Subject: Machine for washing condenser fins

Hello,

We service air-cooled condensers at power stations. Their sloping fin bundles clog with dust, and washing them with hand lances is slow and bends the fins. We need a fin fan cleaning cart system: water jets that travel up and down the slope, with a cart for the hose and the controls. We expect to take 25 a year.

A row is 12 m long and slopes at 60 degrees. Its 6.2 m of fins lie midway between two lines of brackets, 7.3 m apart up the slope. You may fix to these brackets. They come every 750 mm, and the distance between the lines varies by up to 20 mm. The lower line is about 1.4 m above a platform 700 mm wide, which runs on level for 1.5 m past the row. The fins lie 70 to 100 mm behind the bracket faces. We wash the last 200 mm at each end of the row by hand.

The machine should carry 15 kg of spray gear, water and hanging hose at up to 0.25 m/s, and spray 60 l/min at 130 bar. Wetted parts must pass 195 bar. Jet distance should adjust by 60 mm and jet angle by 10 degrees each way. Two people should finish a row, once up and once down everywhere, in 30 minutes, with no push above 250 N.

Everything gets soaked, so there can be no electricity on the machine. We have air at 6 bar, 500 l/min, and a pump on the ground. Letting go of the control must stop travel and jets within half a second, and nothing may run away down the slope. The set for one row must weigh under 1,000 kg.

We can pay about €48,000 a set, without the pump. We understand that you run a general metalworking shop with machining, welding and finishing, and have outside suppliers for castings, forgings, mouldings, extrusions and standard parts.

Regards,
Condenser Services

**Design reasoning**

## What the slope and the water ask

The jets react with about ρQv = 1 kg/s x 161 m/s, so I allow 170 N. I allow 14 kg for the moving carriage besides the 15 kg payload. Climbing then takes 29 x 9.81 x sin 60° = 246 N. Jets tilted 15 degrees add 170 x sin 15° = 44 N, and with rolling drag I design for 320 N at the carriage.

The structure that carries the jets should weigh about 115 kg. With carriage and payload, 144 x 9.81 x sin 60° = 1,220 N bears down the slope. I also allow a 300 N gust along the row.

## A narrow truss that steps along the row

Jets fixed over the full 12 m would need a moving beam of that length, and far more water than 60 l/min. I use a narrow truss instead, which parks, washes one strip and moves on. Driving it along the row would add a second motor and its controls. At this price, two people push it on ball-bearing wheels.

The truss is 7.5 m long, with four chords 380 mm apart across and 254 mm in depth. A welded frame of 40 x 40 x 2 steel tube would weigh about 10 kg more in its chords, and it needs a 7.5 m welding fixture and separate tracks for the carriage. Slotted 40 x 40 aluminium extrusion carries the joints and guides the carriage's rollers in its own slots. Each chord is spliced from three lengths, none over 2.5 m, and a frame bridges every splice.

## Rails that forgive the brackets

Both rails are aluminium extrusions in 3 m lengths, 18 mm thick, so blind M8 threads and end dowels fit in the wall. An 8 mm steel angle with a welded lip would bring the two rails to about 620 kg instead of 480 kg. The set would then reach about 965 kg, with 24 m of lip to weld.

Two 120 mm acetal wheels carry the foot on the lower flange, and two more at each end run on the webs. The upper rail has a deep lip, behind which the head floats 25 mm either way along the slope. This absorbs the wandering brackets.

The gust acts halfway up and tips the truss with 300 x 3.75 = 1,125 N m. Its weight resists with 1,220 x 0.385 = 470 N m. A hold-down roller under the lip, 815 mm from the opposite wheel, takes the rest, about 800 N.

## One drive for hose and carriage

A winch or a belt could lift the carriage, but 6 m of pressure hose would still have to be paid out and taken in, by a second mechanism. I let the hose do both jobs. A feeder on the cart pushes it through a conduit to the truss, and the hose pushes the carriage. This saves a drive, but it depends on friction.

- **Motor:** a 0.3 kW air motor gives 2.15 N m at 1,300 rpm. Through a 30:1 worm reducer rated at 45 N m, the rollers turn at 43 rpm. On their 55 mm rolling radius that is 0.25 m/s and 45 / 0.055 = 820 N. At that full pull I expect the throttled air to slow it to about 0.2 m/s.
- **Losses:** the reel takes 20 N. The front conduit, with 2.5 rad of bends at friction 0.15, leaves 800 / 1.45 = 550 N. After wiper, hose weight and liner I estimate 425 N at the carriage, against the 320 N needed. That working load takes about 610 N at the rollers.
- **Grip:** in round grooves, two nips of 1,250 N would need a friction of 610 / 2,500 = 0.24. I expect only about 0.25 from a wet hose. V-grooves with flanks at 35 degrees raise the pressing force to 2 x 1,250 / sin 35° = 4,360 N, so 0.14 is enough.
- **Pinch:** disc springs give 1,500 N, and the cranks turn this into 1,500 x 116 / 139.5 = 1,250 N a roller. A washer on the screw's tip stops the tightening at that point.
- **Buckling:** the nips are 279 mm apart. With a hose stiffness of 1.5 N m², the free hose would buckle at π² x 1.5 / 0.279² = 190 N. Two acetal guides cut the free length to about 85 mm and raise this to about 2,000 N, so the tyres slip first.

On the truss the hose runs in a slotted guide with a polyethylene liner, 1.8 mm clear a side. A nitrile wiper strips it on the way back.

## Jets that leave no stripes

Two bars, 930 mm apart along the slope, carry eight 65 degree nozzles each. Their fans meet from 76 mm off the fins. At that distance a strip is 665 mm wide, so steps of 600 mm overlap. The lance slides 100 mm in slotted hangers, and each bar tilts 15 degrees either way under a star knob. At 195 bar the lance tube, 20 x 3, sees 19.5 x 149 / 51 = 57 MPa at its bore, where 316 stainless yields at about 205 MPa.

## The cart and its reel

The cart is a welded frame of 20 x 2 stainless tube on four foam-filled wheels, in a folded channel walkway 612 mm wide. The hose lies against the inside of an open cage at 280 mm radius, well above its 130 mm bending limit. Because the feeder pushes it in and pulls it out, the reel needs neither spring nor motor.

## Air controls that fall safe

The lever is held to run. Its air frees the motor's spring brake and holds the water dump valve shut. When it is released, both fall back. Throttles at the motor limit the loaded carriage to 0.25 m/s each way. Roller valves end the stroke before the rubber buffers. A load arrester on the head catches the carriage at 0.5 m/s if the feeder lets go.

## Processes for 25 sets a year

Most plates and sheets are laser-cut, and many are folded, without dedicated tools. Round parts are turned. Dies are worth paying for only on long sections: rails, hose guide and liner. The polyurethane tyres are moulded onto turned hubs. Our own parts in the water path are 316 stainless, the cart's frame is 304, and the aluminium is anodised or powder-coated. Motor, reducer, chain, bearings, cart wheels, valves, hoses, conduits and nozzles are bought.

## Building and servicing

Frames, lance, cart and cage are welded first. The truss is then spliced, and guide and carriage go in before foot and head close it. It rolls onto the rails before the stops are fitted. On the cart the cage goes in before its shaft, and the feeder's shafts before its lid. The hose is threaded last.

Four screws free the back cover and bare the chain. Changing a feed roller is slower: gear motor, pinch arms, lid and tray must come off.

## Check against the brief

- **Fins, 6.2 m:** met; 5.73 m between the points where the roller valves switch, plus 0.93 m between the bars, covers 6.66 m.
- **Row ends, 200 mm:** met; at most 162 mm is left, with the jets at 76 mm from the fins.
- **Jet distance and angle:** met; at least 68 mm of useful travel on the nearest fins, and 15 degrees each way.
- **Fins left straight:** not shown; a trial on a sample bundle must find how near and how tilted the jets may work at 130 bar.
- **Payload and speed:** to be tested; sized for 15 kg at 0.25 m/s.
- **Water, 60 l/min at 130 bar:** to be tested, as is the 195 bar proof pressure.
- **30 minutes:** to be tested; 20 strips x 48 s is 16 minutes, and 19 moves of 20 s add 6.
- **Push, 250 N:** to be tested; I estimate under 200 N for the truss and 150 N for the cart.
- **Platform:** met; the walkway is 612 mm wide on 700 mm, and the cart with its conduit runs about 1.0 m past the row, where 1.5 m is level.
- **Bracket wander, 20 mm:** met, with 25 mm of float.
- **No electricity:** met.
- **Air, 500 l/min:** to be tested; estimated at 450.
- **Stopping in 0.5 s:** to be tested; estimated at 0.3 s. The arrester also needs a drop test.
- **Mass, 1,000 kg:** met by estimate at 825 kg; to be weighed.
- **Price:** not costed, so €48,000 a set stays open until bought parts, dies and shop hours are added up, which must precede release. The single drive, hand traverse and laser-cut parts serve it.

The main risk is grip on a wet, worn hose, followed by the thrust margin of about a third. Friction at the tyres and thrust at the carriage must both be measured with such a hose before the feeder is released. The cart is tall and narrow and tips at an estimated 13 degrees, on sloping ground or by a sideways pull on a hose. Safe standing is therefore missed, and the cart can't be released without folding outriggers that also fit between the walkway's kerbs, proved by tilting and side-pull tests. The model doesn't have these outriggers yet. Between the kerbs their feet can reach at most 276 mm from the cart's middle on the fins' side, against 187 mm at the wheels, which would raise the 13 degrees to about 19. Still to be worked out are the side pull that they must withstand, whether this reach is enough for it, and how they fold and lock without slowing the 19 moves. The truss is open between its five frames, so its sway needs measuring on site.

design.py (build123d, millimetres) builds the pieces and their assembly, and ends with product, the parts list, where each made piece names the folder of its shop programs. Its other words: bodies: what moves as one, the first standing still; joins: how the copies of a body hold; joints: a tree, each at 0 in the pose drawn; stops: copies that meet at the end of a range; loops: pins that close a linkage; couples: gears, screws, belts and cables; followers: pushed along until they touch; springs: their two ends; cables: drawn only; order: each copy with the way it comes from, and how far; show: about six seconds of the product at work; stands: false if it is held, hung or bolted down; mounted: what a wall, door or bench holds; yearly: how many are made in a year; spec: the ratings, loads, sizes and flows of such a product; drives: what moves each axis; tools: tool points with their payload. Part 1 of 5:

FILE: design.py
"""Fin fan cleaning cart system: a truss on two rails, a spray carriage, and a cart whose feeder pushes the pressure hose, and with it the carriage, up the slope."""
import math
from functools import cache

from build123d import *


# ---- Site. On the truss, x stands square to the fins, y runs along the row and z up the slope, from the lower rail's flange.
SLOPE = 60
TRUSS_AT = (-205, -895, 1376)  # from the middle of the cart, on the walkway
ROW_START, RUN, RUNS = -1540, 3000, 4  # rails and walkway come in lengths that the brake and the coating oven take
ROW = RUN * RUNS
WALK_X, WALK_W, WALK_T, KERB = 25, 612, 5, 100
WALK_R = 6.5  # folded, with round heels
RAIL_WEB, RAIL_EDGE, RAIL_TOP, RAIL_LIP, RAIL_T = -187, -75, 260, -49, 18
UPPER_TOP, UPPER_LIP, FLOAT = 200, -85, 25  # the upper rail's deep lip lets the head float so far either way along the slope
RAIL_DOWEL, RAIL_DOWEL_INSET = (8, 30), 20  # two line up each joint
TRAVERSE_MARGIN = 495  # the truss's middle stays so far from a rail's end; for the row's last metre the cart rolls out of the walkway's open end onto the platform
STOP_T, STOP_FOOT, STOP_POST, STOP_BOLTS = 20, (90, 20), 24, (40, 75)  # rail stops, under the flange and in line on both rails
BUMPER, BUMPER_ZS = (30, 40, 8, 20), (-60, -107)  # rubber and stud; height on each rail. Both keepers meet them at once: from 0.5 m/s each gives 15 at 1 kN

# ---- Truss
LENGTH = 7500
CHORD, GAUGE, DEPTH = 40, 190, 254  # 40 x 40 profile; half the spacing across; spacing in depth
SLOT, SLOT_LIP, SLOT_DEEP, CORE = 8, 4.5, 12.2, 6.8  # slot 8, for M8 slot nuts
REEDS, REED = (10, 15), (1.2, 0.4)  # fine grooves on both sides of each slot: distances from it; width and depth
LOWER_START, UPPER_START, BAYS = 12, 420, 3  # each chord is spliced from three lengths
LONG_L = (LENGTH - 2 * LOWER_START) / BAYS
SPLICE_ZS = [LOWER_START + k * LONG_L for k in range(1, BAYS)]  # a frame bridges each splice
SHORT_L = SPLICE_ZS[0] - UPPER_START
SIDE = GAUGE + CHORD / 2
SPLICE, SPLICE_PITCH = (6, 12, 160), 40  # one bar in the upper slot and one in the lower
FRAME_FIRST, FRAME_L, FRAME_T, FRAME_BOLT = 995, 270, 5, 119
FRAME_ROWS = sorted([FRAME_FIRST, *SPLICE_ZS, LENGTH / 2, LENGTH - FRAME_FIRST])
FRAMES = len(FRAME_ROWS)
WEB_T, WEB_R, WEB_PLAY, LEG_PLAY = 4, 5, 0.4, 0.9  # in the frame's slot: the diagonal lies against one edge with WEB_PLAY at the other; bends and legs have LEG_PLAY a side
WEB_LINE = [(39, 105), (39, 54), (227, -54), (227, -105)]
FOOT_T, FOOT_H, FOOT_HOLE_FIRST, FOOT_HOLE_PITCH = 8, 566, 142, 50.8
BEAM_FACE, BEAM_LOW, BEAM_W, BEAM_H, BEAM_T, BEAM_L = -56, 11, 90, 120, 6, 930
BEAM_TOP, BEAM_BACK = BEAM_LOW + BEAM_H, BEAM_FACE - BEAM_W
HOOK_T, HOOK_OUT, HOOK_IN, HOOK_LOW, BEAM_END_T = 10, -10, -66, -80, 12
HOOK_BOLT, HOOK_SCREWS = (-101, 47), [(-124, 95), (-78, 95)]
CLEAT_T, CLEAT_R, CLEAT_LEG, CLEAT_HOLE, CLEAT_ROWS = 4, 5, 44, 30, (28, 90)
RAIL_WHEEL_D, RAIL_WHEEL_W, LOAD_WHEEL_Y, SIDE_WHEEL_Y, STUB = 120, 36, 385, 260, 24  # inside the beams
SIDE_WHEEL_X = RAIL_WEB + RAIL_WHEEL_D / 2
LOAD_AXLE_L = BEAM_W - 2 * BEAM_T - 0.1  # screwed to both legs of the beam
KEEPER_T, KEEPER_SEAT, KEEPER_TOE, KEEPER_LOW, KEEPER_BOLTS = 20, -44, RAIL_LIP - 1, -70, (25, 105)  # behind the conduit coupling
HEAD_SEAT, HEAD_TOE, HEAD_LOW = -78, -125, -164  # the same for the head's keeper
PARK_X, PARK_PITCH, PARK_PIN = RAIL_EDGE - RAIL_T / 2, 150, 6  # an index plunger, whose pin is as long as thick, enters a row of holes under the rail's lip
HOLD_Y, HOLD_GAP = 430, 0.3  # behind the hook plates, two rollers under the lip keep the load wheels down and the truss square
GUIDE_Y, GUIDE, GUIDE_WALL, GUIDE_SLOT, GUIDE_RIB = -105, 35, 3, 16, (7.8, 2)  # behind the near chord, with a rib in its slot
GUIDE_X = -(CHORD + GUIDE) / 2
LINER, LINER_BORE, LINER_SCREWS = 28, 24, (30, 60, 90)  # one liner runs through all three guides, with 0.5 of play a side
LINER_SLOT, LINER_LIP, LINER_FLARE = 14, 9.8, 27  # thick lips keep the hose within 2.4 of the middle; both mouths are flared
INLET_START, INLET_L, GUIDE_GAP, GUIDE_L, GUIDE_BOLT = 75, 565, 40, 2000, 60  # the guide drains above the wiper; with the carriage down, a spanner reaches the hose's end in the gap
GUIDE_START = INLET_START + INLET_L + GUIDE_GAP
GUIDE_BOLTS, INLET_BOLTS = [GUIDE_BOLT, GUIDE_L / 2, GUIDE_L - GUIDE_BOLT], [GUIDE_BOLT, INLET_L - GUIDE_BOLT]
SOCKET, SOCKET_BOLT = (40, 80, 40), 29
WIPER, WIPER_T, WIPER_BORE, WIPER_BOLT, WIPER_SQUEEZE = (36, 60), 3, 19.5, 22, 0.4  # strips water and dirt off the hose before it re-enters the conduit
TIE_HOOK_Z, TIE_POST_ZS, TIE_POST = 620, (610, 635), (8.4, 13, 15)  # a hook under the near chord and two posts on the far one, for lashing the truss
END_BLOCK, END_BLOCK_Z, END_X, BUFFER_Y = (40, 70, 20), 313, 12.5, 155  # they slide in the chord's slot to set the stroke
BACK_STOP, BACK_STOP_BOLT = (40, 20, 75), 60  # keeps the end block from slipping and turning
BUFFER_D, BUFFER_H, VALVE_ARM_T, VALVE_ARM_W, VALVE_ARM_SCREW = 25, 15, 10, 24, 16
LEADS = (60, 200)  # the limit valves switch so far before the buffers; the carriage runs on 50 at the foot from 250 mm/s, and 150 from 335 at the head, whose pilot tube is 9 m long
PLUNGER_TRAVEL, PLUNGER_PUSH, PLUNGER_ROLLER, RAMP, RAMP_SWITCH = 8, 6, (10, 6), (10, 28), 20  # a roller climbs a ramp on the carriage's edge, switches half way in and stays pressed

# ---- Carriage and lance
HOME, CARRIAGE_L, CARRIAGE_T, CARRIAGE_IN, CARRIAGE_OUT, CROSS_Z = 757, 854, 5, 120, 166, 73
ROLLER_D, ROLLER_RIM, ROLLER_W, BUSH_D, ECCENTRIC, ROLLER_ROWS = 32, 40, 16, 14, 1, (-330, -110, 110, 330)  # the near rollers stand on fixed bushes and hold the pusher in line with the guide; eccentrics set the far ones
BUSH_L = ROLLER_W + 0.4
CARRIAGE_X, ROLLER_Y = BUSH_L / 2, GAUGE - CHORD / 2 - ROLLER_D / 2 - 0.1
KEEPER_X = RAIL_EDGE - RAIL_T - ROLLER_RIM / 2 - 0.5
HOLD_X, HOLD_Z = RAIL_EDGE - (RAIL_T - BUSH_L) / 2, RAIL_LIP - ROLLER_RIM / 2 - HOLD_GAP
ROPE_AT, ROPE_D, ROPE_EYE_T, ROPE_EYE_L = (148, 412), 3, 6, 55  # the rope of a load arrester on the head catches the carriage if the feeder lets go
ROPE_X, VALVE_X = CARRIAGE_X + CARRIAGE_T + ROPE_EYE_T / 2, CARRIAGE_X + CARRIAGE_T / 2
STROKE = (END_BLOCK_Z + BUFFER_H + CARRIAGE_L / 2 - HOME, LENGTH - END_BLOCK_Z - BUFFER_H - CARRIAGE_L / 2 - HOME)
GRIP_Y, GRIP_D, GRIP_H, GRIP_R = 60, 6, 19, 9
HANGER_ROWS, HANGER_W, KNOB_X, DROP = (-195, 382), 70, 12, 100  # the nozzles can be lowered by DROP
HANGER_SLOTS = (8.25, 13)  # the lower one locates the lance; in the upper one it floats, so that either end may lead by 50
GUIDE_PIN, PIN_DROP, CLAMP_PLATE, CLAMP_T = (5, 16), 16, (40, 24), 8  # behind the star knobs; the pins keep the clamp plates from turning
PUSHER_L, PUSHER_HEAD, PUSHER_CHIN, PUSHER_NECK, PUSHER_BODY, PUSHER_LOW, PUSHER_BOLT = 40, 21, 8.5, 12, (26, 53), -12.5, 10
LANCE_X, BAR_Z, BAR_D, BAR_WALL, BAR_L, LANCE_WALL = -70, 465, 20, 6, 620, 3
JOURNAL_D, JOURNAL_L, WAIST_D, WAIST_L, LEAD_IN = 24.95, 74, 23, 20, 15  # the bars turn on welded sleeves, so that no port or sharp edge touches a seal
NOZZLES, NOZZLE_FIRST, NOZZLE_PITCH, STEM_L, FAN_TURN = 8, 48, 79, 40, 10  # the fans of one bar overlap from 76 off the fins
NOZZLE_ROWS = sorted(s * (NOZZLE_FIRST + k * NOZZLE_PITCH) for s in (-1, 1) for k in range(NOZZLES // 2))
BLOCK, BLOCK_TOP, BLOCK_IN, BLOCK_OUT, BLOCK_PORT, LANCE_SEAT = 50, 20, 60, 20, -35, 10
BLOCK_BORE, SEAL_Y, SEAL_GROOVE = 25.05, 14, (29.1, 3.2)  # O-rings 25 x 2.5, 90 Shore, squeezed 17% on the journal
SPOT_D, SPOT_DEEP = 32, 0.5  # the sealing face of a port to ISO 1179
QUADRANT_T, QUADRANT_R, QUADRANT_LEAN, TILT = 4, 40, 20, 15
OUTRIGGER_T, OUTRIGGER_R, OUTRIGGER_W = 6, 12, 36

# ---- Cart frame
TUBE, TUBE_WALL, NOTCH, EAR = 20, 2, 20.25, 6  # a notched tube ends EAR short of its mate's axis
HOOP_X, HOOP_Y, HOOP_LOW, HOOP_TOP, HOOP_CORNER, HOOP_R, PITCH_ANGLE = 120, 365, 180, 972, 160, 40, 43
KNEE = HOOP_TOP - (HOOP_Y - HOOP_CORNER) * math.tan(math.radians(PITCH_ANGLE))
FLANK = HOOP_X + TUBE / 2
SILL_Z, TOP_CROSS_Y = 275, 114
CROSSES = [(-HOOP_Y, 197), (HOOP_Y, 197), (HOOP_Y, 755), (-TOP_CROSS_Y, HOOP_TOP), (TOP_CROSS_Y, HOOP_TOP)]
REEL_Z, STAY_END = 585, 155
UPPER_STAY, LOWER_STAY = (92, HOOP_TOP - REEL_Z), (250, REEL_Z - SILL_Z)  # run and rise from the reel's axis
POST_D = 16
PEG_D, PEG_L, PEG_Z, VENT_D = 12, 42, 680, 5
POSTS = [(x, s * y) for x, y in ((HOOP_X, 134), (54, TOP_CROSS_Y), (-90, TOP_CROSS_Y)) for s in (-1, 1)]
HANDLE, GUSSET_T = (-450, 758), 4
WHEEL_Y, TYRE_D, TYRE_W, RIM_D, HUB_L = 340, 260, 85, 152, 75
FORK_T, FORK_R, FORK_GAP, FORK_W, FORK_TIP, FORK_TOP, FORK_LOW = 5, 6.5, 104, 64, 40, 280, 112
WHEEL_X, AXLE_COLLAR = FLANK + FORK_T + FORK_GAP / 2, (FORK_GAP - HUB_L) / 2
PLATE_D, PLATE_T = 380, 3
PLATE_X = FLANK + PLATE_T
PLATE_HOLES, PLATE_STUDS = [(60, 157), (88, 155), (124, 95), (140, 33)], [(108, 122), (0, 175)]  # y, and z from the reel's axis
UNIT_BOLT, STRAINER, STRAINER_BOLT, DUMP, DUMP_BOLT = 49.5, (-205, 130), 22, (-30, -240), 14  # y, and z from the reel's axis

# ---- Reel and hose
HOSE_D, HOSE_BEND = 20.4, 130  # DN12 wire-braided thermoplastic jetting hose, polyamide cover, 275 bar, stiffness 1.5 N m2 or more; its least bend radius
SHORT_HOSE_D, SHORT_HOSE_BEND = 16, 100  # DN10, 275 bar, least bend radius 90
CONDUIT_D, CONDUIT_BORE = 45, 32  # stripwound, with a polyethylene liner
CAGE_R, CAGE_WIRE, CAGE_BARS, CAGE_TURN, CAGE_RIGHT, RING_R = 295, 10, 8, 7, 75, 240
DISC_X, DISC_T, DISC_D = -92, 3, 540
COIL_R, COIL_START, COIL_PITCH, COIL_TURNS = CAGE_R - CAGE_WIRE / 2 - HOSE_D / 2 - 0.1, -77, 21, 5.75
CLIP_R, CLIP_ANGLES, CLIP_H, CLIP_HOLE = 250, (67.5, 112.5), 12.8, 19.5  # two P-clips fix the hose to the disc's rim, so that it turns the cage
SHAFT_D, REEL_SHAFT, REEL_PORT = 25, (-176, 170), -32
REEL_PORT_TURN = -80  # the shaft is set so in the hub, and the hose runs from its elbow to the first clip in one easy bend
REEL_SHAFT_D, REEL_HUB_D, REEL_HUB_L, REEL_SPIGOT = SHAFT_D - 0.05, 50, 32, 40
LAY_D, LAY_WALL, LAY_Z, LAY_SKEW, LAY_OUT, LAY_R, LAY_BEND = 40, 5, -95, 25, 74, 200, 70
LAY_END, LAY_COLLAR = 22, 8  # a straight end takes a flared bush
LAY_SLOT, LAY_WINDOW, LAY_WINDOW_LIFT, LAY_BOLTS = (126, 41), (134, 51), 2.4, [(-45, -38), (45, -38)]
FERRULE_D, FERRULE_L, FERRULE_NOSE, FERRULE_SOCKET, FERRULE_BORE, FERRULE_RINGS = 56, 85, 13, 45, 26.5, (18, 36, 54)  # the bore passes the hose with its crimped end
FERRULE_SCREW_Z, FERRULE_FLOOR, FERRULE_HEX = 64, FERRULE_L - FERRULE_SOCKET, (50.8, 35)  # the hexagon takes a 2 inch spanner
SLEEVE_GROOVE, SLEEVE_COLLAR, SLEEVE_CUP = (39, 6), (50, 12), 8  # each end of a conduit is welded into a sleeve, and two screws stand in its groove
COUPLING_L, COUPLING_TURN = 62, 15  # turned so that its inner lever opens past the keeper

# ---- Feeder
BOX_LEFT, BOX_RIGHT, BOX_L, BOX_LOW, BOX_H = -112, 38, 452, 1015, 255
DECK_T, DECK_L, END_T, COVER_T = 15, BOX_L + 4, 12, 2
BOX_IN, FEED_Z = BOX_H - 2 * DECK_T, BOX_LOW + BOX_H / 2
DECK_SCREWS = [(x, s * (BOX_L - END_T) / 2) for x in (-92, 18) for s in (-1, 1)]
DECK_DOWEL, DECK_DOWELS = (5, 16), [((BOX_LEFT + BOX_RIGHT) / 2, s * (BOX_L - END_T) / 2) for s in (-1, 1)]  # they keep the two decks' bearing seats in line
COVER_SCREW_Z, COVER_GAP, TEE_X, TEE_Z = 78, 50, -34, 92
HOSE_X, FEED_R, FEED_D, FEED_W = 15, 65, 120, 36  # FEED_R reaches from an idler's axis to the hose's middle
TYRE_T, TYRE_LIP = 7, 2  # the tyres are moulded and bonded onto knurled, waisted hubs, and reach round their rims
IDLER_FLOOR = FEED_R - 10  # of an idler's round groove
DRIVE_R, WEDGE, WEDGE_FLOOR = 61, 35, 49  # a driven tyre's V-groove: to the hose's middle, lean of its flanks, and its floor, which drains under the hose
ROLLING_R = DRIVE_R - HOSE_D / 2 * math.sin(math.radians(WEDGE))  # where the flanks grip
CHAIN_PITCH, CHAIN_ROLLER, TEETH, CHAIN_Z = 12.7, 8.51, 16, 58  # 08B-1
FEED_X, FEED_Y, SPROCKET_R = HOSE_X - DRIVE_R, 139.5, CHAIN_PITCH / 2 / math.sin(math.pi / TEETH)
CHAIN_RUN, CHAIN_PLATE, TAKE_UP = 22, 11.8, 24  # pitches in a run; a roller in a slot of the tray bows the outer run in and takes up 1% of wear
CHAIN_BOW = math.sqrt((CHAIN_RUN * CHAIN_PITCH - FEED_Y) ** 2 - FEED_Y**2)
TENSION_X = FEED_X + SPROCKET_R + CHAIN_PLATE / 2 - CHAIN_BOW + ROLLER_RIM / 2 + 0.1
GUARD_Z, GUARD_H, GUARD_BACK, GUARD_END = 45, 24, (180, 12), 138  # a tray under the chain, screwed to the box's ends; oil can and spanner pass over its low back lip
GUARD_SCREWS = [((BOX_LEFT + BOX_RIGHT) / 2 + s * 57, GUARD_Z + 15) for s in (-1, 1)]
FEED_GUIDE, FEED_GUIDE_Y = (40, 20), 45  # width and thickness of two blocks under the tray, which keep the pushed hose straight between the nips
FEED_GUIDE_BORE, FEED_GUIDE_FLARE, FEED_GUIDE_SCREWS = 25, 30, (-8, 8)  # the bore passes the hose with its crimped end
CAP_D, CAP_T, CAP_PCD = 70, 5, 55
CAP_COLLAR, SHAFT_STUB = (36, 20), 66  # the front shaft stands so far out of the lid, through a cap with a collar
BOSS_D, BOSS_L = 45, 14
KEYS = [(7, 40), (CHAIN_Z + 10, 25)]  # middle above the hose, and length; keys DIN 6885 8 x 7
MOTOR_Z, WORM_CENTRES, WORM_RATIO, WORM_FACE, OUTPUT_D = 62, 40, 30, 70, 18  # above the box
OUTPUT_KEY = (BOX_H / 2 + MOTOR_Z, 50)
REDUCER_BOLTS = [(-42, -62), (-42, 62), (42, 62)]
MOTOR_D, MOTOR_L, MOTOR_FLANGE, MOTOR_PCD, MOTOR_PORTS = 86, 170, 120, 100, (20, 50, 52)  # IEC 56 B5 face
EXHAUST_SILENCER = (18, 24)  # on the back of the quick-exhaust valve
PIVOT_X, PIVOT_D, COLUMN = 66, 20, 32
CRANK_T, CRANK_HIGH, CRANK_PLAY = 6, 22, 0.2
CRANK_LOW = -(CRANK_HIGH + CRANK_T + CRANK_PLAY)
COLUMN_L = BOX_IN / 2 + CRANK_LOW - CRANK_T - CRANK_PLAY
IDLER, TRUNNION = (HOSE_X + FEED_R - PIVOT_X, -FEED_Y), (116, -94)  # from the pivot
TRUNNION_D, TRUNNION_PIN, TOMMY_D, TOMMY_L = 25, 14, 7, 68
EYE_SEATS = {1: (22, 5), -1: (18, 2.5)}  # on each side of the eye a spot face, diameter and depth: for the springs' washer, and for the circlip
NUT_SEAT, END_WASHER = (18, 2.5), (6.4, 17, 3)  # a thick washer, DIN 7349, is screwed to the pinch screw's tip and stops on a spot face of the nut
PINCH_TURNS, SQUEEZE_TURNS = 10, 7  # from touching the hose: open to pass its end, and shut to a stop, where it grips with 1250 N a roller
STACK_L, STACK_GIVE, STACK_WASHER = 37.2, 8, (10.5, 20, 2)  # 24 disc springs give 8 at 1500 N and follow up wear: 0.5 at a tyre costs 7% of the grip

# ---- Panel: x across, y up its slope from the top edge, z out of its upper face
PANEL_L, PANEL_T, PANEL_R, PANEL_SIDE, PANEL_LIP, PANEL_LIP_W = 225, 2, 2, 22, 46, 212
PANEL_SCREWS, PANEL_ROW_Z, PANEL_BOSS_D = (-40, -195), -24, 10  # the bosses are welded into the hoops
LEVER_AT, NEEDLE_AT, PANEL_STUDS, AIR_Z = (-24, -100), (-24, -176), [(-72, -208), (72, -208)], -44  # AIR_Z: the main air ports
ESTOP_AT, SWITCH_Y, SILENCER_Y = (-92, LEVER_AT[1]), -150, -28  # the stop button, beside the lever and behind the conduit, and the water switch and silencer, on the far flange
SOCKETS_X, INLET_X = (-85, 40, 85), -42
LEVER_SWING = 45

# ---- Threads (diameter, pitch) and standard sizes
M4, M5, M6, M8, M10, M12 = (4, 0.7), (5, 0.8), (6, 1), (8, 1.25), (10, 1.5), (12, 1.75)
M12F, M12P, M16F, M22F, M32F = (12, 1), (12, 1.5), (16, 1.5), (22, 1.5), (32, 1.5)  # M32 x 1.5: conduit thread
G18, G14, G38 = (9.73, 0.907), (13.16, 1.337), (16.66, 1.337)  # pipe threads 1/8, 1/4, 3/8: parallel (G) against a sealing face, taper (R in Rp) in the wall of a round bar
CLEAR = {4: 4.5, 5: 5.5, 6: 6.6, 8: 9, 10: 11, 12: 13}
HEX = {5: 8, 6: 10, 8: 13, 10: 16, 12: 18, 16: 24}
B6202, B6004 = (15, 35, 11, 21.4), (20, 42, 12, 27)  # bore, outside, width, inner ring
UP, DOWN = (Align.CENTER, Align.CENTER, Align.MIN), (Align.CENTER, Align.CENTER, Align.MAX)
X, Y, Z = Vector(1, 0, 0), Vector(0, 1, 0), Vector(0, 0, 1)
CUT = Mode.SUBTRACT


# ---------------------------------------------------------------- Features that many pieces share
def at(origin, z=Z, x=None):
    return Location(Plane(origin, x_dir=x, z_dir=z))


def polar(r, degrees):
    return r * math.cos(math.radians(degrees)), r * math.sin(math.radians(degrees))


def outline(*corners):
    """A face through corners (x, y) or (x, y, radius)."""
    with BuildSketch(mode=Mode.PRIVATE) as face:
        with BuildLine():
            Polyline([c[:2] for c in corners], close=True)
        make_face()
        for c in corners:
            if len(c) > 2:
                fillet(face.vertices().sort_by_distance((*c[:2], 0))[0], c[2])
    flat = face.sketch.face()
    return flat if flat.normal_at().Z > 0 else -flat


def half_section(*corners):
    """The (radius, z) section of a turned piece."""
    return Plane.XZ * outline(*corners)


def strip(line, t, r):
    """The section of a strip t thick along its middle line, bent to the inner radius r."""
    points = [Vector(p) for p in line]
    ways = [(b - a).normalized() for a, b in zip(points, points[1:])]
    sides = []
    for side in (1, -1):
        normals = [Z.cross(w) * side for w in ways]
        corners = [tuple(points[0] + normals[0] * t / 2)[:2]]
        for p, a, b, u, v in zip(points[1:], normals, normals[1:], ways, ways[1:]):
            corners.append((*tuple(p + (a + b) * t / 2 / (1 + a.dot(b)))[:2], r if u.cross(v).Z * side > 0 else r + t))
        sides.append(corners + [tuple(points[-1] + normals[-1] * t / 2)[:2]])
    return outline(*sides[0], *sides[1][::-1])


def ring_section(path, d, wall=0):
    """The section of a rod or tube at the start of its path."""
    with BuildSketch(Plane(path @ 0, z_dir=path % 0), mode=Mode.PRIVATE) as section:
        Circle(d / 2)
        if wall:
            Circle(d / 2 - wall, mode=CUT)
    return section.sketch


def box(x, y, z, mode=Mode.ADD):
    with Locations((sum(x) / 2, sum(y) / 2, sum(z) / 2)):
        Box(abs(x[1] - x[0]), abs(y[1] - y[0]), abs(z[1] - z[0]), mode=mode)


def rod(d, length, start=(0, 0, 0), way=Z, mode=Mode.ADD):
    with Locations(at(start, way)):
        Cylinder(d / 2, length, align=UP, mode=mode)


def hexagon(flats, length, start=(0, 0, 0), way=Z, mode=Mode.ADD):
    extrude(Plane(start, z_dir=way) * outline(*[polar(flats / math.sqrt(3), 60 * k) for k in range(6)]), length, mode=mode)


def hole(start, way, d, depth, **more):
    return dict(at=tuple(start), along=tuple(way), d=d, depth=depth, **more)


def tapped(start, way, size, depth, drilled=None):
    return hole(start, way, round((size[0] - size[1]) * 20) / 20 if size[0] < 14 else round((size[0] - size[1]) * 4) / 4, drilled or depth + 2.5 * size[1], tap=size[0], pitch=size[1], tap_depth=depth)


def tapped_through(start, way, size, t):
    return tapped(start, way, size, t + 2 * size[1])


def drill(holes):
    for h in holes:
        r, depth = h.get("ream", h["d"]) / 2, h["depth"]
        with Locations(at(h["at"], h["along"])):
            Cylinder(r, depth, align=UP, mode=CUT)
            with Locations((0, 0, depth)):
                Cone(r, 0, 0.6 * r, align=UP, mode=CUT)
            if "tap" in h:
                Cylinder(h["tap"] / 2, h["tap_depth"], align=UP, mode=CUT)
            if "countersink" in h:
                Cone(h["countersink"] / 2, 0, h["countersink"] / 2, align=UP, mode=CUT)


def pierce(d, *centres):
    with Locations(*centres):
        Circle(d / 2, mode=CUT)


def keyseat(d, width, deep, middle, length):
    with BuildSketch(Plane((d / 2 - deep, 0, middle), x_dir=Z, z_dir=X), mode=Mode.PRIVATE) as seat:
        SlotOverall(length, width)
    extrude(seat.sketch, deep + 1, mode=CUT)


def plain_tube(d, wall, length):
    with BuildPart() as tube:
        rod(d, length)
        rod(d - 2 * wall, length, mode=CUT)
    return tube.part


# ---------------------------------------------------------------- Rails and truss
def rail_section(top, lip):
    return [(RAIL_WEB, top), (RAIL_WEB - RAIL_T, top), (RAIL_WEB - RAIL_T, -RAIL_T), (RAIL_EDGE - RAIL_T, -RAIL_T), (RAIL_EDGE - RAIL_T, lip), (RAIL_EDGE, lip), (RAIL_EDGE, 0), (RAIL_WEB, 0)]


def rail_dowels(top):
    return [(RAIL_WEB - RAIL_T / 2, top - RAIL_DOWEL_INSET), (PARK_X, -RAIL_DOWEL_INSET)]


STOP_Y = RUN / 2 - TRAVERSE_MARGIN + KEEPER_T / 2 + BUMPER[1]


def rail_holes(top):
    """For the stops, the condenser's brackets and the dowels"""
    return [*[tapped((KEEPER_X, s * (STOP_Y + y), -RAIL_T), Z, M8, 13, 14.9) for s in (-1, 1) for y in STOP_BOLTS],
            *[tapped((RAIL_WEB - RAIL_T, (k - 1.5) * RUN / 4, z), X, M8, 13, 14.9) for k in range(4) for z in (40, top - 40)],
            *[hole((x, s * RUN / 2, z), -s * Y, RAIL_DOWEL[0] + 0.1, RAIL_DOWEL[1] / 2 + 0.5) for x, z in rail_dowels(top) for s in (-1, 1)]]


PARK_ROWS = [*[TRAVERSE_MARGIN % PARK_PITCH - RUN / 2 + k * PARK_PITCH for k in range(RUN // PARK_PITCH)], RUN / 2 - TRAVERSE_MARGIN]  # it parks at either stop too
RAIL_HOLES = rail_holes(RAIL_TOP) + [hole((PARK_X, y, RAIL_LIP), Z, PARK_PIN + 0.5, PARK_PIN + 1) for y in PARK_ROWS]
UPPER_RAIL_HOLES = rail_holes(UPPER_TOP)


def rail(top, lip, holes):
    with BuildPart() as length:
        extrude(Plane.XZ * outline(*rail_section(top, lip)), RUN / 2, both=True)
        drill(holes)
    return length.part


def make_rail():
    return rail(RAIL_TOP, RAIL_LIP, RAIL_HOLES)


def make_upper_rail():
    return rail(UPPER_TOP, UPPER_LIP, UPPER_RAIL_HOLES)


def make_walkway():
    a, m = (WALK_W - WALK_T) / 2, WALK_T / 2
    with BuildPart() as walkway:
        extrude(Plane.XZ * strip([(-a, KERB), (-a, m), (a, m), (a, KERB)], WALK_T, WALK_R), RUN / 2, both=True)
    return walkway.part


def stop_holes(z):
    return [tapped_through((0, z, 0), X, M8, STOP_POST), *[hole((y, -RAIL_T, 0), -Y, CLEAR[8], STOP_FOOT[1] + 2) for y in STOP_BOLTS]]


def rail_stop(z):
    """Its foot lies under the flange, and its post carries a bumper at the height z."""
    length, sole, low = STOP_FOOT[0], -RAIL_T - STOP_FOOT[1], z - BUMPER[0] / 2
    with BuildPart() as stop:
        extrude(outline((0, -RAIL_T), (length, -RAIL_T), (length, sole, 3), (STOP_POST, sole, 8), (STOP_POST, low, 3), (0, low)), STOP_T / 2, both=True)
        drill(stop_holes(z))
    return stop.part


def make_rail_stop():
    return rail_stop(BUMPER_ZS[0])


def make_upper_stop():
    return rail_stop(BUMPER_ZS[1])


def chord_section():
    """Outline and voids of the slotted profile."""
    a, lip, floor = CHORD / 2, CHORD / 2 - SLOT_LIP, CHORD / 2 - SLOT_DEEP
    reeds = [corner for y in REEDS[::-1] for corner in ((a, y + REED[0] / 2), (a - REED[1], y), (a, y - REED[0] / 2))]
    half = [*reeds, (a, SLOT / 2), (lip, SLOT / 2), (lip, 10), (12, 10), (floor, 5.5)]
    quarter = [(x, -y) for x, y in half] + half[::-1] + [(a, a, 3)]
    turned = lambda corners, k: [(*((c[0], c[1]), (-c[1], c[0]), (-c[0], -c[1]), (c[1], -c[0]))[k], *c[2:]) for c in corners]
    void = [(12, 12), (18, 12), (18, 18), (12, 18)]
    return [c for k in range(4) for c in turned(quarter, k)], [turned(void, k) for k in range(4)]


def chord(length):
    rim, voids = chord_section()
    with BuildPart() as profile:
        with BuildSketch():
            add(outline(*rim))
            for void in voids:
                add(outline(*void), mode=CUT)
            Circle(CORE / 2, mode=CUT)
        extrude(amount=length)
    return profile.part


def make_long_chord():
    return chord(LONG_L)


def make_short_chord():
    return chord(SHORT_L)


SPLICE_ROWS = [(k - 1.5) * SPLICE_PITCH for k in range(4)]
SPLICE_HOLES = [tapped_through((SPLICE[0] / 2, 0, z), -X, M6, SPLICE[0]) for z in SPLICE_ROWS]


def make_splice_bar():
    with BuildPart() as bar:
        Box(*SPLICE)
        drill(SPLICE_HOLES)
    return bar.part


WEB_NORMAL = Z.cross(Vector(WEB_LINE[2]) - Vector(WEB_LINE[1])).normalized()


def make_frame_side():
    low, high, end, corner = 2 - CHORD / 2, DEPTH + CHORD / 2, FRAME_L / 2, 8
    window = [(74, 103, 6), (228, 103, 6), (228, -30, 6), (74, 58, 6)]
    middle = (WEB_LINE[0][0] + WEB_LINE[-1][0]) / 2
    with BuildPart() as side:
        with BuildSketch() as face:
            add(outline((low, -end), (high, -end), (high, end), (low, end)))
            chamfer(face.vertices(), corner)
            add(outline(*window), mode=CUT)
            add(outline(*[(2 * middle - x, -y, r) for x, y, r in window]), mode=CUT)
            add(Pos(WEB_NORMAL * WEB_PLAY / 2) * strip(WEB_LINE, WEB_T + WEB_PLAY, WEB_R - WEB_PLAY / 2), mode=CUT)  # the web passes through and is welded from outside
            for tip, bend, other in (map(Vector, WEB_LINE[:3]), map(Vector, WEB_LINE[:0:-1])):
                add(strip([tip + (tip - bend).normalized() * LEG_PLAY, bend, bend + (other - bend).normalized() * 15], WEB_T + 2 * LEG_PLAY, WEB_R - LEG_PLAY), mode=CUT)
            pierce(CLEAR[8], *[(x, y) for x in (0, DEPTH) for y in (-FRAME_BOLT, 0, FRAME_BOLT)])
        extrude(amount=FRAME_T)
    return side.part


def make_frame_web():
    a, b, c, d = map(Vector, WEB_LINE)
    with BuildPart() as web:
        extrude(strip(WEB_LINE, WEB_T, WEB_R), SIDE + FRAME_T, both=True)
        with BuildSketch(Plane((b + c) / 2, x_dir=Z, z_dir=Z.cross(c - b))):
            with GridLocations(76, 36, 5, 5):
                SlotOverall(60, 20)
        extrude(amount=WEB_T, both=True, mode=CUT)
        with BuildSketch(*[Plane(p + (q - p).normalized() * 18, x_dir=Z, z_dir=X) for p, q in ((a, b), (d, c))]):
            with GridLocations(62, 0, 6, 1):
                SlotOverall(34, 18)
        extrude(amount=WEB_T, both=True, mode=CUT)
    return web.part


FOOT_ROWS = [FOOT_HOLE_FIRST + k * FOOT_HOLE_PITCH for k in range(9)]
FOOT_BOLTS = [(0, z) for z in FOOT_ROWS[::4]] + [(DEPTH, z) for z in FOOT_ROWS[6::2]]
FOOT_PLATE_HOLES = [tapped_through((BEAM_FACE + CLEAT_HOLE, z, FOOT_T), -Z, M6, FOOT_T) for z in CLEAT_ROWS]


def make_foot_plate():
    low, high, heel = 2 - CHORD / 2, DEPTH + CHORD / 2, -128
    with BuildPart() as plate:
        with BuildSketch():
            add(outline((low, FOOT_H, 8), (high, FOOT_H, 12), (high, UPPER_START, 20), (38, BEAM_LOW, 30), (BEAM_FACE, BEAM_LOW), (BEAM_FACE, BEAM_TOP), (heel, BEAM_TOP), (heel, 146), (low, 330)))
            with BuildLine():  # the hollow that lets the lower spray bar come home
                ThreePointArc((heel, 146), (-55, 229), (low, 330))
                Line((low, 330), (heel, 146))
            make_face(mode=CUT)
            add(outline((24, 524, 20), (226, 524, 24), (226, UPPER_START, 30), (78, 164, 24), (24, 164, 22)), mode=CUT)
            pierce(CLEAR[8], *[(0, z) for z in FOOT_ROWS], *[(DEPTH, z) for z in FOOT_ROWS[6:]])
        extrude(amount=FOOT_T)
        drill(FOOT_PLATE_HOLES)
    return plate.part


BEAM_NOTCH = (RAIL_WHEEL_D + 8, 2 * (BEAM_TOP - BEAM_T - STUB + 5), 10)
CLEAT_Y = SIDE + FOOT_T + CLEAT_HOLE
SOCKET_BOLTS = [(GUIDE_Y + s * SOCKET_BOLT, BEAM_LOW + SOCKET[2] / 2) for s in (-1, 1)]
BEAM_HOLES = [*[tapped_through((BEAM_FACE, s * CLEAT_Y, z), -X, M6, BEAM_T) for s in (-1, 1) for z in CLEAT_ROWS],
              *[hole((x, s * LOAD_WHEEL_Y, RAIL_WHEEL_D / 2), way, CLEAR[8], 2 * BEAM_T) for x, way in ((BEAM_FACE, -X), (BEAM_BACK, X)) for s in (-1, 1)],
              *[hole((SIDE_WHEEL_X, s * SIDE_WHEEL_Y, BEAM_TOP), -Z, CLEAR[10], 2 * BEAM_T) for s in (-1, 1)],
              *[hole((BEAM_FACE, y, z), -X, CLEAR[8], 2 * BEAM_T) for y, z in SOCKET_BOLTS + [(y, z) for y in (-HOLD_Y, 0, HOLD_Y) for z in KEEPER_BOLTS]]]


def make_beam():
    with BuildPart() as beam:
        box((BEAM_BACK, BEAM_FACE), (-BEAM_L / 2, BEAM_L / 2), (BEAM_LOW, BEAM_TOP))
        box((BEAM_BACK + BEAM_T, BEAM_FACE - BEAM_T), (-BEAM_L, BEAM_L), (0, BEAM_TOP - BEAM_T), CUT)
        with BuildSketch(Plane.YZ.offset(BEAM_BACK)):  # the side wheels reach through to the rail's web
            with Locations((-SIDE_WHEEL_Y, 0), (SIDE_WHEEL_Y, 0)):
                RectangleRounded(*BEAM_NOTCH)
        extrude(amount=BEAM_T, mode=CUT)
        drill(BEAM_HOLES)
    return beam.part


BEAM_END_HOLES = [tapped_through((*HOOK_BOLT, BEAM_END_T), -Z, M12, BEAM_END_T), *[tapped_through((*p, BEAM_END_T), -Z, M6, BEAM_END_T) for p in HOOK_SCREWS]]


def make_beam_end():
    a, b, top = BEAM_BACK + BEAM_T + 0.2, BEAM_FACE - BEAM_T - 0.2, BEAM_TOP - BEAM_T - 0.2
    with BuildPart() as end:
        extrude(outline((a, BEAM_LOW), (b, BEAM_LOW), (b, top, 2), (a, top, 2)), BEAM_END_T)
        drill(BEAM_END_HOLES)
    return end.part


def make_hook_plate():
    with BuildPart() as plate:
        with BuildSketch():
            add(outline((BEAM_BACK, BEAM_LOW, 12), (HOOK_IN, BEAM_LOW, 5), (HOOK_IN, HOOK_LOW, 6), (HOOK_OUT, HOOK_LOW, 3), (HOOK_OUT, BEAM_TOP, 6), (BEAM_BACK, BEAM_TOP, 6)))
            pierce(CLEAR[12], HOOK_BOLT)
        extrude(amount=HOOK_T)
        drill(HOOK_HOLES)
    return plate.part


HOOK_HOLES = [hole((*p, HOOK_T), -Z, CLEAR[6], HOOK_T + 2) for p in HOOK_SCREWS]
CLEAT_L = CLEAT_ROWS[1] - CLEAT_ROWS[0]


def make_cleat():
    m = CLEAT_T / 2
    with BuildPart() as cleat:
        extrude(strip([(CLEAT_LEG, m), (m, m), (m, CLEAT_LEG)], CLEAT_T, CLEAT_R), CLEAT_L / 2 + 16, both=True)
        for z in (-CLEAT_L / 2, CLEAT_L / 2):
            rod(CLEAR[6], CLEAT_T, (CLEAT_HOLE, 0, z), Y, CUT)
            rod(CLEAR[6], CLEAT_T, (0, CLEAT_HOLE, z), X, CUT)
    return cleat.part


def wheel_bore(width, tight):
    """The inside of a wheel on two 6202 bearings, from z = width down to 0."""
    r, deep, land = (B6202[1] - tight) / 2, B6202[2], 15
    return [(r + 0.5, width), (r, width - 0.5), (r, width - deep), (land, width - deep), (land, deep), (r, deep), (r, 0.5), (r + 0.5, 0)]


def make_rail_wheel():
    r, w = RAIL_WHEEL_D / 2, RAIL_WHEEL_W
    with BuildPart() as wheel:
        revolve(half_section((r - 2, 0), (r, 2), (r, w - 2), (r - 2, w), *wheel_bore(w, 0.08)), Axis.Z)
    return wheel.part


SPACER = (20, 2.4, RAIL_WHEEL_W - 2 * B6202[2])  # between the inner rings of a wheel's bearings


def make_wheel_spacer():
    return plain_tube(*SPACER)


AXLE_GROOVE = (14.3, 1.1, STUB + RAIL_WHEEL_W + 0.1)  # for a DIN 471 circlip 15: diameter, width, start
STUB_HOLE = tapped((0, 0, 0), Z, M10, 16.5, 19.5)


def make_stub_axle():
    seat, (d, w, z) = B6202[0] / 2 - 0.005, AXLE_GROOVE
    with BuildPart() as axle:
        revolve(half_section((0, 0), (12, 0), (12.5, 0.5), (12.5, STUB - 2), (10, STUB - 2), (10, STUB), (seat, STUB), (seat, z), (d / 2, z), (d / 2, z + w), (seat, z + w), (seat, z + 3.5), (seat - 0.5, z + 4), (0, z + 4)), Axis.Z)
        drill([STUB_HOLE])
    return axle.part


def axle_holes(low, high):
    return [tapped((0, 0, z), way, M8, 13) for z, way in ((low, Z), (high, -Z))]


def through_axle(low, shoulder, high):
    """For two 6202 bearings between two plates."""
    seat = B6202[0] / 2 - 0.005
    with BuildPart() as axle:
        revolve(half_section((0, low), (9.5, low), (10, low + 0.5), (10, shoulder), (seat, shoulder), (seat, high - 0.5), (seat - 0.5, high), (0, high)), Axis.Z)
        drill(axle_holes(low, high))
    return axle.part


def make_load_axle():
    return through_axle(0, STUB, LOAD_AXLE_L)


def make_load_ring():
    return plain_tube(*SPACER[:2], LOAD_AXLE_L - STUB - RAIL_WHEEL_W - 0.1)


KEEPER_OUT, KEEPER_TOP = BEAM_FACE + KEEPER_T, KEEPER_BOLTS[1] + 15
ARM_BOLT_HOLES = [hole((KEEPER_OUT, z, KEEPER_T / 2), -X, CLEAR[8], KEEPER_T + 2) for z in KEEPER_BOLTS]


def keeper_holes(seat, low):
    return [*ARM_BOLT_HOLES, hole((KEEPER_X, low, KEEPER_T / 2 + ECCENTRIC), Y, CLEAR[8], seat - low + 2)]


KEEPER_HOLES = [*keeper_holes(KEEPER_SEAT, KEEPER_LOW), tapped_through((PARK_X, KEEPER_LOW, KEEPER_T / 2), Y, M12P, KEEPER_TOE - KEEPER_LOW)]
HEAD_KEEPER_HOLES = keeper_holes(HEAD_SEAT, HEAD_LOW)
HOLD_ARM_HOLES = [*ARM_BOLT_HOLES, hole((KEEPER_OUT, HOLD_Z, KEEPER_T / 2 + ECCENTRIC), -X, CLEAR[8], KEEPER_OUT - HOLD_X + 2)]


def beam_arm(low, toe, holes, *nose):
    """It hangs from a beam's face and reaches under the rail's lip with its nose."""
    with BuildPart() as arm:
        extrude(outline((BEAM_FACE, KEEPER_TOP), (KEEPER_OUT, KEEPER_TOP, 4), (KEEPER_OUT, low, 4), *nose, (HOOK_IN, toe, 5), (HOOK_IN, BEAM_LOW), (BEAM_FACE, BEAM_LOW)), KEEPER_T)
        drill(holes)
    return arm.part


def keeper(seat, toe, low, holes):
    back, front = KEEPER_X - 15, KEEPER_X + 15
    return beam_arm(low, toe, holes, (back, low, 4), (back, seat), (front, seat), (front, toe, 4))


def make_keeper():
    return keeper(KEEPER_SEAT, KEEPER_TOE, KEEPER_LOW, KEEPER_HOLES)


def make_head_keeper():
    return keeper(HEAD_SEAT, HEAD_TOE, HEAD_LOW, HEAD_KEEPER_HOLES)


def make_hold_down_arm():
    low, toe = HOLD_Z - 14, HOLD_Z + 14
    return beam_arm(low, toe, HOLD_ARM_HOLES, (HOLD_X, low), (HOLD_X, toe))


def slit_square(outside, inside, slot, lip):
    """From its corner next to the chord and the carriage, round to its other corner next to the chord, which is left out."""
    a, b, s = outside / 2, inside / 2, slot / 2
    return [(a, a), (s, a), (s, lip), (b, lip), (b, -b), (-b, -b), (-b, lip), (-s, lip), (-s, a), (-a, a), (-a, -a)]


def guide_section():
    """A slotted square channel round the hose, with a ribbed flange to the chord's underside."""
    a, b, slot, (rib, high) = GUIDE / 2, GUIDE / 2 - GUIDE_WALL, -GAUGE - GUIDE_Y, GUIDE_RIB
    return [*slit_square(GUIDE, 2 * b, GUIDE_SLOT, b), (b, -a), (b, slot - 14), (a, slot - 14), (a, slot - rib / 2), (a + high, slot - rib / 2), (a + high, slot + rib / 2), (a, slot + rib / 2)]


def guide_holes(rows):
    return [*[hole((GUIDE / 2 - GUIDE_WALL, -GAUGE - GUIDE_Y, z), X, CLEAR[8], 3 * GUIDE_WALL) for z in rows], *[tapped_through((-GUIDE / 2, 0, z), X, M5, GUIDE_WALL) for z in LINER_SCREWS]]


GUIDE_HOLES, INLET_HOLES = guide_holes(GUIDE_BOLTS), guide_holes([*INLET_BOLTS, TIE_HOOK_Z - INLET_START])


def guide(section, length, holes):
    with BuildPart() as channel:
        extrude(outline(*section), length)
        drill(holes)
    return channel.part


def make_hose_guide():
    return guide(guide_section(), GUIDE_L, GUIDE_HOLES)


def make_inlet_guide():
    return guide(guide_section(), INLET_L, INLET_HOLES)


LINER_SECTION = [*slit_square(LINER, LINER_BORE, LINER_SLOT, LINER_LIP), (LINER / 2, -LINER / 2)]


def liner_holes(length):
    """Set screws hold it at its lower end, and it grows freely up the slope; a piloted countersink flares each mouth."""
    return [*[hole((-LINER / 2, 0, z), X, 5.2, 4) for z in LINER_SCREWS], *[hole((0, 0, z), way, 20, 5, countersink=LINER_FLARE) for z, way in ((0, Z), (length, -Z))]]


def liner(length):
    return guide(LINER_SECTION, length, liner_holes(length))


def make_guide_liner():
    return liner(BAYS * GUIDE_L)


def make_inlet_liner():
    return liner(INLET_L)


SOCKET_AXIS = GUIDE_X - BEAM_FACE - SOCKET[0] / 2
SOCKET_HOLES = [*[hole((SOCKET[0] / 2, s * SOCKET_BOLT, SOCKET[2] / 2), -X, CLEAR[8], SOCKET[0] + 2) for s in (-1, 1)],
                *[tapped((SOCKET_AXIS, s * WIPER_BOLT, SOCKET[2]), -Z, M4, 8) for s in (-1, 1)]]


def make_conduit_socket():
    with BuildPart() as socket:
        Box(*SOCKET, align=UP)
        rod(M32F[0], SOCKET[2], (SOCKET_AXIS, 0, 0), mode=CUT)
        drill(SOCKET_HOLES)
    return socket.part


def wiper_leaf(bore):
    with BuildPart() as leaf:
        with BuildSketch():
            RectangleRounded(*WIPER, 4)
            Circle(bore / 2, mode=CUT)
            pierce(CLEAR[4], (0, -WIPER_BOLT), (0, WIPER_BOLT))
        extrude(amount=WIPER_T)
    return leaf.part


def make_hose_wiper():
    return wiper_leaf(WIPER_BORE)


def make_wiper_plate():
    return wiper_leaf(FERRULE_BORE + 2)


END_MIDDLE = (5, GAUGE - CHORD / 2 - END_BLOCK[1] / 2)
END_BLOCK_HOLES = [hole((-END_MIDDLE[0], -END_BLOCK[1] / 2, -END_BLOCK[2] / 2), Y, CLEAR[8], END_BLOCK[1] + 2), tapped((VALVE_ARM_SCREW - END_MIDDLE[0], -END_BLOCK[1] / 2, -END_BLOCK[2] / 2), Y, M6, 14),
                   tapped_through((END_X - END_MIDDLE[0], BUFFER_Y - END_MIDDLE[1], 0), -Z, M6, END_BLOCK[2])]


def make_end_block():
    with BuildPart() as block:
        Box(*END_BLOCK, align=DOWN)
        drill(END_BLOCK_HOLES)
    return block.part


VALVE_ARM_Y = GAUGE - CHORD / 2 - END_BLOCK[1] - VALVE_ARM_T
VALVE_ROWS = [BUFFER_H + lead + RAMP_SWITCH for lead in LEADS]  # from the end block's face


def valve_arm_holes(row):
    return [tapped_through((VALVE_X, row, VALVE_ARM_T), -Z, M12F, VALVE_ARM_T), *[hole((x, -END_BLOCK[2] / 2, VALVE_ARM_T), -Z, CLEAR[size], VALVE_ARM_T + 2) for x, size in ((0, 8), (VALVE_ARM_SCREW, 6))]]


def valve_arm(row):
    low, a, b, tip = END_MIDDLE[0] - END_BLOCK[0] / 2, VALVE_X - VALVE_ARM_W / 2, END_MIDDLE[0] + END_BLOCK[0] / 2, row + VALVE_ARM_W / 2
    with BuildPart() as arm:
        extrude(outline((low, -END_BLOCK[2], 3), (b, -END_BLOCK[2], 3), (b, tip, 6), (a, tip, 6), (a, row / 2), (low, 0)), VALVE_ARM_T)
        drill(valve_arm_holes(row))
    return arm.part


def make_valve_arm():
    return valve_arm(VALVE_ROWS[0])


def make_head_valve_arm():
    return valve_arm(VALVE_ROWS[1])


BACK_STOP_HOLES = [hole((-END_MIDDLE[0], -BACK_STOP[1] / 2, -BACK_STOP_BOLT), Y, CLEAR[8], BACK_STOP[1] + 2)]

def make_back_stop():
    with BuildPart() as stop:
        Box(*BACK_STOP, align=DOWN)
        drill(BACK_STOP_HOLES)
    return stop.part


# ---------------------------------------------------------------- Carriage, lance and spray bars
ROLLER_PINS = [(s * ROLLER_Y, z) for s in (-1, 1) for z in ROLLER_ROWS]
PUSHER_SCREWS = [(GUIDE_Y + sum(PUSHER_BODY) / 2, s * PUSHER_BOLT - CROSS_Z) for s in (-1, 1)]


def make_carriage_plate():
    with BuildPart() as plate:
        with BuildSketch() as ladder:
            with GridLocations(CARRIAGE_IN + CARRIAGE_OUT, 0, 2, 1):
                Rectangle(CARRIAGE_OUT - CARRIAGE_IN, CARRIAGE_L)
            with GridLocations(0, 2 * CROSS_Z, 1, 2):
                Rectangle(2 * CARRIAGE_OUT, PUSHER_L)
            Rectangle(30, 2 * CROSS_Z)
            fillet(ladder.vertices().filter_by_position(Axis.Y, -2 * CROSS_Z, 2 * CROSS_Z), 8)
            with Locations(*[(CARRIAGE_IN, z) for z in HANGER_ROWS]):  # room for the clamp plates
                RectangleRounded(30, CLAMP_PLATE[1] + 4, 3, mode=CUT)
            with PolarLocations(0, 2):  # a ramp for each limit valve
                add(outline((CARRIAGE_IN, -CARRIAGE_L / 2), (CARRIAGE_IN + RAMP[0], -CARRIAGE_L / 2), (CARRIAGE_IN, RAMP[1] - CARRIAGE_L / 2)), mode=CUT)
            pierce(M8[0] + 0.2, *ROLLER_PINS[:4])
            pierce(CLEAR[8], ROPE_AT, *[(y, z + ECCENTRIC) for y, z in ROLLER_PINS[4:]])
            pierce(CLEAR[6], *PUSHER_SCREWS)
        extrude(amount=CARRIAGE_T)
    return plate.part


def make_carriage_grip():
    with BuildPart() as grip:
        with BuildLine(Plane.XZ) as bow:
            FilletPolyline((-CROSS_Z, 0), (-CROSS_Z, GRIP_H), (CROSS_Z, GRIP_H), (CROSS_Z, 0), radius=GRIP_R)
        sweep(ring_section(bow.wire(), GRIP_D), bow.wire())
    return grip.part


def hanger(slot):
    top, bottom = M8[0] / 2 + 0.025, -DROP - PIN_DROP - GUIDE_PIN[0] / 2 - 0.025  # where the knob's stud and the pin below it stop
    with BuildPart() as plate:
        with BuildSketch():
            add(outline(*[(x, y, 5) for x, y in ((18, -HANGER_W / 2), (18, HANGER_W / 2), (-20, HANGER_W / 2), (-DROP - PIN_DROP - 14, 16), (-DROP - PIN_DROP - 14, -16), (-20, -HANGER_W / 2))]))
            with Locations(((top + bottom) / 2, 0)):
                SlotOverall(top - bottom, slot, mode=CUT)
        extrude(amount=CARRIAGE_T)
    return plate.part


def make_hanger():
    return hanger(HANGER_SLOTS[0])


def make_floating_hanger():
    return hanger(HANGER_SLOTS[1])


CLAMP_PLATE_HOLES = [tapped_through((0, 0, CLAMP_T), -Z, M8, CLAMP_T), hole((-PIN_DROP, 0, CLAMP_T), -Z, GUIDE_PIN[0] + 0.2, CLAMP_T + 2)]


def make_clamp_plate():
    with BuildPart() as plate:
        with BuildSketch():
            with Locations((-PIN_DROP / 2, 0)):
                RectangleRounded(*CLAMP_PLATE, 4)
        extrude(amount=CLAMP_T)
        drill(CLAMP_PLATE_HOLES)
    return plate.part


def make_roller():
    r, rim, w, tongue, bore = ROLLER_D / 2, ROLLER_RIM / 2, ROLLER_W / 2, SLOT / 2 - 0.2, BUSH_D / 2
    half = [(bore, w - 0.5), (bore + 0.5, w), (r - 0.5, w), (r, w - 0.5), (r, tongue), (rim - 1, tongue), (rim, tongue - 1)]
    with BuildPart() as roller:
        revolve(half_section(*half, *[(x, -z) for x, z in half[::-1]]), Axis.Z)
    return roller.part


def make_plain_roller():
    r, w, bore = ROLLER_RIM / 2, ROLLER_W / 2, BUSH_D / 2
    half = [(bore, w - 0.5), (bore + 0.5, w), (r - 0.5, w), (r, w - 0.5)]
    with BuildPart() as roller:
        revolve(half_section(*half, *[(x, -z) for x, z in half[::-1]]), Axis.Z)
    return roller.part


BUSH_HEAD = (18, 3)


def bush_holes(offset):
    return [tapped_through((offset, 0, 0), Z, M8, BUSH_L + BUSH_HEAD[1])]


def roller_bush(offset):
    r = BUSH_D / 2 - 0.04
    with BuildPart() as bush:
        revolve(half_section((0, 0), (r - 0.4, 0), (r, 0.4), (r, BUSH_L), (0, BUSH_L)), Axis.Z)
        hexagon(*BUSH_HEAD, (0, 0, BUSH_L))
        drill(bush_holes(offset))
    return bush.part


def make_fixed_bush():
    return roller_bush(0)


def make_eccentric_bush():
    return roller_bush(ECCENTRIC)


PUSHER_TOP = CARRIAGE_X - GUIDE_X
PUSHER_PORTS = [tapped((0, 0, SPOT_DEEP - PUSHER_L / 2), Z, G14, 13, 15.5), tapped((0, PUSHER_BODY[1] - SPOT_DEEP, 0), -Y, G38, 13, 15.5)]
PUSHER_HOLES = [hole((0, 0, -PUSHER_L / 2), Z, 8, PUSHER_L / 2 + 5), hole((0, PUSHER_BODY[1], 0), -Y, 8, PUSHER_BODY[1] - 2),
                *[tapped((PUSHER_TOP, sum(PUSHER_BODY) / 2, s * PUSHER_BOLT), -X, M6, 13) for s in (-1, 1)]]


def faced_ports(ports):
    for h in ports:
        rod(SPOT_D, SPOT_DEEP, h["at"], -Vector(h["along"]), CUT)
    drill(ports)


def make_pusher():
    """Its head runs in the guide's liner and takes the hose's end; water passes through the neck."""
    h, c, n, (a, b) = PUSHER_HEAD / 2, PUSHER_CHIN, PUSHER_NECK / 2, PUSHER_BODY
    with BuildPart() as pusher:
        extrude(outline((-h, -h), (h, -h), (h, c), (n, c), (n, a), (PUSHER_TOP, a), (PUSHER_TOP, b), (PUSHER_LOW, b), (PUSHER_LOW, a), (-n, a), (-n, c), (-h, c)), PUSHER_L / 2, both=True)
        faced_ports(PUSHER_PORTS)
        drill(PUSHER_HOLES)
    return pusher.part


LANCE_L = 2 * (BAR_Z - BLOCK_IN + LANCE_SEAT)


def make_lance():
    return plain_tube(BAR_D, LANCE_WALL, LANCE_L)


OUTRIGGER_HOLES = [hole((KNOB_X - LANCE_X - PIN_DROP, CARRIAGE_IN - CARRIAGE_T, 0), -Y, GUIDE_PIN[0] - 0.2, OUTRIGGER_T + 4, ream=GUIDE_PIN[0] - 0.01)]


def make_outrigger():
    m, face = OUTRIGGER_T / 2, CARRIAGE_IN - CARRIAGE_T
    with BuildPart() as outrigger:
        extrude(strip([(BAR_D / 2 + m, -12), (BAR_D / 2 + m, face - m), (KNOB_X - LANCE_X + 16, face - m)], OUTRIGGER_T, OUTRIGGER_R), OUTRIGGER_W / 2, both=True)
        rod(8.2, OUTRIGGER_T, (KNOB_X - LANCE_X, face, 0), -Y, CUT)
        drill(OUTRIGGER_HOLES)
    return outrigger.part


TILT_KNOB = polar(QUADRANT_R, 270 - QUADRANT_LEAN)
BLOCK_INLET = tapped((BLOCK_TOP - SPOT_DEEP, 0, BLOCK_PORT), -X, G38, 13, 16)
BLOCK_HOLES = [hole((0, 0, -BLOCK_IN), Z, NOTCH, LANCE_SEAT), hole((0, 0, -BLOCK_IN), Z, 10, BLOCK_IN - 6),
               *[tapped((TILT_KNOB[0], s * BLOCK / 2, TILT_KNOB[1]), -s * Y, M8, 18, 20) for s in (-1, 1)]]


def make_swivel_block():
    with BuildPart() as block:
        box((BLOCK_TOP - BLOCK, BLOCK_TOP), (-BLOCK / 2, BLOCK / 2), (-BLOCK_IN, BLOCK_OUT))
        rod(BLOCK_BORE, BLOCK, (0, -BLOCK / 2, 0), Y, CUT)
        chamfer(block.edges().filter_by(GeomType.CIRCLE), 0.5)
        for s in (-1, 1):
            rod(*SEAL_GROOVE, (0, s * SEAL_Y, 0), s * Y, CUT)
        faced_ports([BLOCK_INLET])
        drill(BLOCK_HOLES)
    return block.part


SPRAY_BAR_HOLES = [*[tapped((0, s * BAR_L / 2, 0), -s * Y, G14, 13) for s in (-1, 1)], hole((0, 0, BAR_D / 2), -Z, 9, BAR_D + 2),
                   *[tapped((-BAR_D / 2, y, 0), X, G18, 10.5, 12) for y in NOZZLE_ROWS]]


def make_spray_bar():
    with BuildPart() as bar:
        rod(BAR_D, BAR_L, (0, -BAR_L / 2, 0), Y)
        rod(BAR_D - 2 * BAR_WALL, BAR_L, (0, -BAR_L / 2, 0), Y, CUT)
        drill(SPRAY_BAR_HOLES)
    return bar.part


JOURNAL_HOLES = [hole((JOURNAL_D / 2, 0, 0), -X, 9, JOURNAL_D + 2)]
WAIST = [(JOURNAL_D / 2, WAIST_L / 2), (WAIST_D / 2, WAIST_L / 2 - (JOURNAL_D - WAIST_D) / 2 / math.tan(math.radians(LEAD_IN)))]


def make_bar_journal():
    """The seals slide up a lead-in at each end, and pass the cross hole in a waist."""
    r, end = JOURNAL_D / 2, JOURNAL_L / 2
    half = [(NOTCH / 2, end), (r - 3 * math.tan(math.radians(LEAD_IN)), end), (r, end - 3), *WAIST]
    with BuildPart() as journal:
        revolve(half_section(*half, *[(x, -z) for x, z in half[::-1]]), Axis.Z)
        drill(JOURNAL_HOLES)
    return journal.part


def make_quadrant():
    with BuildPart() as quadrant:
        with BuildSketch():
            add(outline((-18, -18, 16), (*polar(QUADRANT_R + 20, -30), 8), (QUADRANT_R + 16, 0, 40), (*polar(QUADRANT_R + 20, 30), 8), (-18, 18, 16)))
            Circle(JOURNAL_D / 2 + 0.15, mode=CUT)
            with BuildLine(mode=Mode.PRIVATE) as arc:
                CenterArc((0, 0), QUADRANT_R, 0.3 - TILT, 2 * TILT - 0.6)
            SlotArc(arc.edge(), 8.4, mode=CUT)
        extrude(amount=QUADRANT_T)
    return quadrant.part


STEM_HEX, STEM_NOSE, STEM_LIFT, STEM_RUN_OUT = 16, 6, 2, 1.5  # R1/8, with 6.5 of useful thread: so deep in the bar, with its hexagon so far off it
TAPER, GAUGE_LENGTH = 1 / 16, 4  # ISO 7-1
STEM_HOLE = tapped((0, 0, STEM_L), -Z, G18, 9)


def stem_radius(z):
    return (G18[0] + (z + STEM_NOSE - GAUGE_LENGTH) * TAPER) / 2


def make_nozzle_stem():
    with BuildPart() as stem:
        hexagon(STEM_HEX, STEM_L - STEM_LIFT, (0, 0, STEM_LIFT))
        revolve(half_section((0, STEM_LIFT), (stem_radius(STEM_LIFT), STEM_LIFT), (stem_radius(0.6 - STEM_NOSE), 0.6 - STEM_NOSE), (stem_radius(0.6 - STEM_NOSE) - 0.6, -STEM_NOSE), (0, -STEM_NOSE)), Axis.Z)
        drill([STEM_HOLE, hole((0, 0, STEM_L), -Z, 5, STEM_L + STEM_NOSE + 2)])
    return stem.part


# ---------------------------------------------------------------- Cart frame
HOOP_LINE = [(-HOOP_Y, HOOP_LOW), (-HOOP_Y, KNEE), (-HOOP_CORNER, HOOP_TOP), (HOOP_CORNER, HOOP_TOP), (HOOP_Y, KNEE), (HOOP_Y, HOOP_LOW)]
